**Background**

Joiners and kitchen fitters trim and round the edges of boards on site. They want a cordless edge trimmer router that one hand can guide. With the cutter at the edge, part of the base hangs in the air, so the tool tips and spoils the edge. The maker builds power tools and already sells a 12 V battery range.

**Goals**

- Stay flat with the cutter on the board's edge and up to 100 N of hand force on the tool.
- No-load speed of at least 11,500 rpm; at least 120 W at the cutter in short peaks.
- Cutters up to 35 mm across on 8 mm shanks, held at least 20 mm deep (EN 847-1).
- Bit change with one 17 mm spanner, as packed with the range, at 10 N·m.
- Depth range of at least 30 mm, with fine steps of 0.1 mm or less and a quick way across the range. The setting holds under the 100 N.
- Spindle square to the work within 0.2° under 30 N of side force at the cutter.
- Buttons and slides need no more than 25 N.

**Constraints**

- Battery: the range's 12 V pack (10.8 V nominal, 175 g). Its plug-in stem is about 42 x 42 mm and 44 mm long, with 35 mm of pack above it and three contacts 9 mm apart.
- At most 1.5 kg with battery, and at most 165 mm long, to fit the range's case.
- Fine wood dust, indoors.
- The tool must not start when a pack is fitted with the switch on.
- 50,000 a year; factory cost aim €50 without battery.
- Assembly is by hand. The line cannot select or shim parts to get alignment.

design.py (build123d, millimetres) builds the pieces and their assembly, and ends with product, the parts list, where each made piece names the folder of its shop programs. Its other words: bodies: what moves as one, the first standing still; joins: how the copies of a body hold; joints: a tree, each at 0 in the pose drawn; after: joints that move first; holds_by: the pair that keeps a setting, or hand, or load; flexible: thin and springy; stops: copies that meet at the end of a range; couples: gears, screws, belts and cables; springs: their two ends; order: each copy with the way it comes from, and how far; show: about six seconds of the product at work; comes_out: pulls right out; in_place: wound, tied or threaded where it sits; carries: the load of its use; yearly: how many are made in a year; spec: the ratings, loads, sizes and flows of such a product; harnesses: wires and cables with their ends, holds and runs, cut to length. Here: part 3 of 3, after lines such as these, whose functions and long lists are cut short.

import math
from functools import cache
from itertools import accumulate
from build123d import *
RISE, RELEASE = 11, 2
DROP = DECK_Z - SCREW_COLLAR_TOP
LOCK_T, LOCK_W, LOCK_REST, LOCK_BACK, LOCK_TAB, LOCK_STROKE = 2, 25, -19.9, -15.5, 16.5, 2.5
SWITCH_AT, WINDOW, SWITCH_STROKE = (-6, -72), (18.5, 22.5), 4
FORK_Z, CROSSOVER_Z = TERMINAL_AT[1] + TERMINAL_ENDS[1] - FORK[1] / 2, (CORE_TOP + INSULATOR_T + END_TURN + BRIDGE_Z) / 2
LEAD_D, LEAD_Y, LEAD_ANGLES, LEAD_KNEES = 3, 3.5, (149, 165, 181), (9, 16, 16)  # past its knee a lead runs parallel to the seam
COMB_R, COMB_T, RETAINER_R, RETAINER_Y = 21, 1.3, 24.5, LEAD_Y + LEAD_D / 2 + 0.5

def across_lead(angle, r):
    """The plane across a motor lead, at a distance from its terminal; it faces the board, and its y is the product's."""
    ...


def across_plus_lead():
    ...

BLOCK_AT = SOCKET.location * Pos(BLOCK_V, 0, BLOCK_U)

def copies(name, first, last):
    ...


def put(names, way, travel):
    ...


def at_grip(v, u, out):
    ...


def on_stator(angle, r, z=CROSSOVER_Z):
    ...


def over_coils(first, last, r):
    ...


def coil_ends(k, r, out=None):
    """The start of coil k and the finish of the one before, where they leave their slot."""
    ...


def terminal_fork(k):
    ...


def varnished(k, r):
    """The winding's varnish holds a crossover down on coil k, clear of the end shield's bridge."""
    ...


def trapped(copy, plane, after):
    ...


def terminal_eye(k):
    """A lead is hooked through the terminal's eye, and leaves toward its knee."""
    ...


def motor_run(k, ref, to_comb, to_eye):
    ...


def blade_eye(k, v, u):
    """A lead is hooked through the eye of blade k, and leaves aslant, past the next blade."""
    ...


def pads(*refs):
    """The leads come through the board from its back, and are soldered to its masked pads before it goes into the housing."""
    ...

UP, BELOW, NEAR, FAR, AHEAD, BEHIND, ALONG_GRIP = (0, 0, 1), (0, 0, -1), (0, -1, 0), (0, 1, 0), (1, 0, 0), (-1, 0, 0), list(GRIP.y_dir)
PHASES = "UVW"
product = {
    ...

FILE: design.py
    "harnesses": [
        # From each coil the winding's wire goes to a terminal's fork and on to the next coil. Opposite slots share a terminal: a delta of two coils in parallel
        {"name": "Winding ends", "after": "Coil-6",
         "ends": {**{phase: terminal_fork(k) for k, phase in enumerate(PHASES)},
                  "rear U": coil_ends(3, 13), "rear V": coil_ends(4, 13), "rear W": coil_ends(5, 13),
                  "front U": coil_ends(6, 14.5, UP), "front V": coil_ends(1, 13.5, UP), "front W": coil_ends(2, 12, UP)},
         "holds": {"varnish U": varnished(2, 14), "varnish V": varnished(2, 12), "varnish W": varnished(5, 14)},
         "runs": [["rear U", 18, on_stator(135, 18.5, FORK_Z), "U"], ["rear V", 7.2, "V"], ["rear W", 18, on_stator(225, 18.5, FORK_Z), "W"],
                  {"via": ["front U", 41, *over_coils(-40, 50, 15.5), "varnish U", 23, *over_coils(105, 140, 14), on_stator(160, 17), "U"], "dressed": True},
                  {"via": ["front V", 22, *over_coils(22, 65, 13), "varnish V", 25, *over_coils(105, 160, 12), "V"], "dressed": True},
                  {"via": ["front W", 34, *over_coils(35, -55, 12), "varnish W", 23, *over_coils(-105, -140, 14), on_stator(-160, 17), "W"], "dressed": True}],
         "wires": [[phase, f"{slot} {phase}.{pin}", f"{phase}.1", "0.35 mm2 enamelled brown", 4] for phase in PHASES for slot in ("rear", "front") for pin in (1, 2)]},
        {"name": "Motor leads", "after": "Switch body-1",
         "ends": {**pads("J4", "J5", "J6"), **{phase: terminal_eye(k) for k, phase in enumerate(PHASES)}},
         "holds": {f"comb {phase}": trapped("Near housing-1", across_lead(angle, COMB_R), "@near half") for phase, angle in zip(PHASES, LEAD_ANGLES)},
         "runs": [motor_run(0, "J4", 17, 20), motor_run(1, "J5", 16, 21), motor_run(2, "J6", 18, 23)],
         "wires": [["U", "J4.1", "U.1", "1.5 mm2 silicone blue", 17], ["V", "J5.1", "V.1", "1.5 mm2 silicone white", 17],
                   ["W", "J6.1", "W.1", "1.5 mm2 silicone orange", 17]]},
        {"name": "Battery leads", "after": "Switch body-1",
         "ends": {**pads("J1", "J2", "J3"), "plus": blade_eye(3, -1, 0), "thermistor": blade_eye(2, 1, 0), "minus": blade_eye(1, 2, -2)},
         "holds": {"fork": trapped("Contact block-1", Plane(BLOCK_AT * across_plus_lead().location), "@contacts")},
         "runs": [["J1", 45, at_grip(0, -62, -8), at_grip(-7, -58, -14), at_grip(-13.5, -53, -8), "fork", 12.8, "plus"],
                  ["J2", 26, at_grip(6, -56, -7), "thermistor"], ["J3", 44, at_grip(11, -66, -12), "minus"]],
         "wires": [["PACK", "plus.1", "J1.1", "1.5 mm2 silicone red", 17], ["NTC", "thermistor.1", "J2.1", "0.25 mm2 silicone yellow", 0.001],
                   ["GND", "minus.1", "J3.1", "1.5 mm2 silicone black", 17]]},
    ],
    "order": [
        put("Base-1", UP, 10), put("Column-1", UP, 15), put("Column screw, thread lock-1", BELOW, 20),  # a jig turns the keyway to the far side
        {"group": "depth screw", "steps": [put("Depth screw-1", UP, 10), put("Thumbwheel-1", BELOW, 30)]},
        put("@depth screw", UP, 15), put("Shim-1", BELOW, 10), put("Wave spring-1", BELOW, 10), put("Shim-2", BELOW, 10), put("E-clip-1", (-1, 0, 0), 10),
        put("Sole-1", BELOW, 10), put(copies("Sole screw, thread lock", 1, 6), BELOW, 15),
        {"group": "head", "steps": [
            put("Carrier-1", UP, 10), put("Guide bush-1", BELOW, 15), put("Guide bush-2", UP, 15),
            put(["Lower bearing inner ring-1", "Lower bearing outer ring-1"], UP, 35), put("Bore circlip-1", UP, 30),
            {"group": "lock", "steps": [put("Lock plate-1", UP, 10), put(copies("Lock spring", 1, 2), AHEAD, 5)]}, put("@lock", UP, 30),
            put("Keeper-1", UP, 25), put(copies("Keeper screw, thread lock", 1, 2), UP, 30),
            {"group": "armature", "steps": [  # balanced by drilling its two bushes, before it goes in
                put("Spindle-1", UP, 10), put("Lock collar-1", UP, 60), put("Fan-1", UP, 50), put("Balance bush-1", UP, 40),
                {"group": "rotor", "steps": [put("Rotor core-1", UP, 10), put(copies("Magnet", 1, 4), UP, 25)]}, put("@rotor", UP, 35),
                put("Balance bush-2", UP, 15), put(["Upper bearing inner ring-1", "Upper bearing outer ring-1"], UP, 10)]},
            put("@armature", UP, 50), put("Spindle circlip-1", BELOW, 20),
            {"group": "stator", "steps": [
                put("Stator core-1", UP, 10), put("End insulator-1", BELOW, 10),
                {"group": "terminals", "steps": [put(copies("Motor terminal", 1, 3), UP, 10), put("Terminal insulator-1", UP, 20)]}, put("@terminals", UP, 15),
                *[{"put": [name], "in_place": "wound"} for name in copies("Coil", 1, 6)]]},  # then the forks are fused, and the winding is varnished
            put("@stator", UP, 40), put("Bearing spring-1", UP, 10), put("End shield-1", UP, 20), put(copies("Motor screw, thread lock", 1, 2), UP, 45),
            put("Nut spring-1", NEAR, 40), {"group": "release", "steps": [put("Half nut-1", UP, 10), put("Release button-1", NEAR, 10)]}, put("@release", NEAR, 30),
            put("Nose cover-1", AHEAD, 50), put(copies("Short screw", 1, 2), BELOW, 15), put("Lock grip-1", AHEAD, 35), put("Lock grip screw, thread lock-1", AHEAD, 12),
            {"group": "near half", "steps": [
                put("Near housing-1", UP, 10), put("Near skin-1", NEAR, 30), put("Gauge lens-1", NEAR, 20), put("Switch slider-1", FAR, 35),
                {"group": "controller", "steps": [put("Controller board-1", UP, 10), put(["Switch body-1", "Switch knob-1"], NEAR, 10)]},
                put("@controller", FAR, 30), put("Short screw-3", FAR, 20), put("Thermal pad-1", FAR, 15), put("Heat sink-1", FAR, 15), put(copies("Housing screw", 9, 10), FAR, 30),
                {"group": "contacts", "steps": [put(copies("Contact blade", 1, 3), UP, 10), put("Contact block-1", ALONG_GRIP, 20)]}, put("@contacts", FAR, 30)]},
            put("@near half", NEAR, 60),  # with the battery's leads soldered, plus first; then the motor's are soldered, W first, and pressed into the comb
            {"group": "far half", "steps": [put("Far housing-1", UP, 10), put("Far skin-1", FAR, 30)]}, put("@far half", FAR, 40),
            put(copies("Housing screw", 1, 6), FAR, 40), put(copies("Housing screw", 7, 8), BELOW, 30)]},
        put("@head", UP, 60),  # with the release held in
        {"group": "clamp", "steps": [put("Clamp screw-1", UP, 10), put("Wing knob-1", FAR, 15)]}, put("@clamp", FAR, 20),
        {"group": "collet", "steps": [put("Collet nut-1", UP, 10), put("Collet-1", UP, 15)]}, put("@collet", BELOW, 25),
        put("Battery-1", ALONG_GRIP, 65),
    ],
    "show": [
        {"move": {"lock": LOCK_STROKE}, "seconds": 0.4}, {"move": {"lock": 0, "clamp": 180}, "seconds": 0.5},
        {"move": {"wheel": 360 * 19}, "seconds": 2}, {"move": {"clamp": 0}, "seconds": 0.4},
        {"move": {"switch": SWITCH_STROKE}, "seconds": 0.4}, {"light": True, "seconds": 0.2}, {"move": {"spindle": 3600}, "seconds": 2.3, "steady": True},
    ],
    "carries": [{"on": ["Near housing-1", "Far housing-1"], "newtons": 100}],
    "spec": {"volts": 12, "watts": 186, "rpm": 13000, "size": [146, 84, 250], "grams": 1275,
             "mates": [["Collet-1", "router bit shank 8"]],
             "work": [{"drive": "wheel", "by": "finger", "out": "depth", "travel": DROP + RISE, "newtons": 15}],
             "loads": [{"on": "Collet nut-1", "newtons": 30, "way": [0, 1, 0]}]},
}
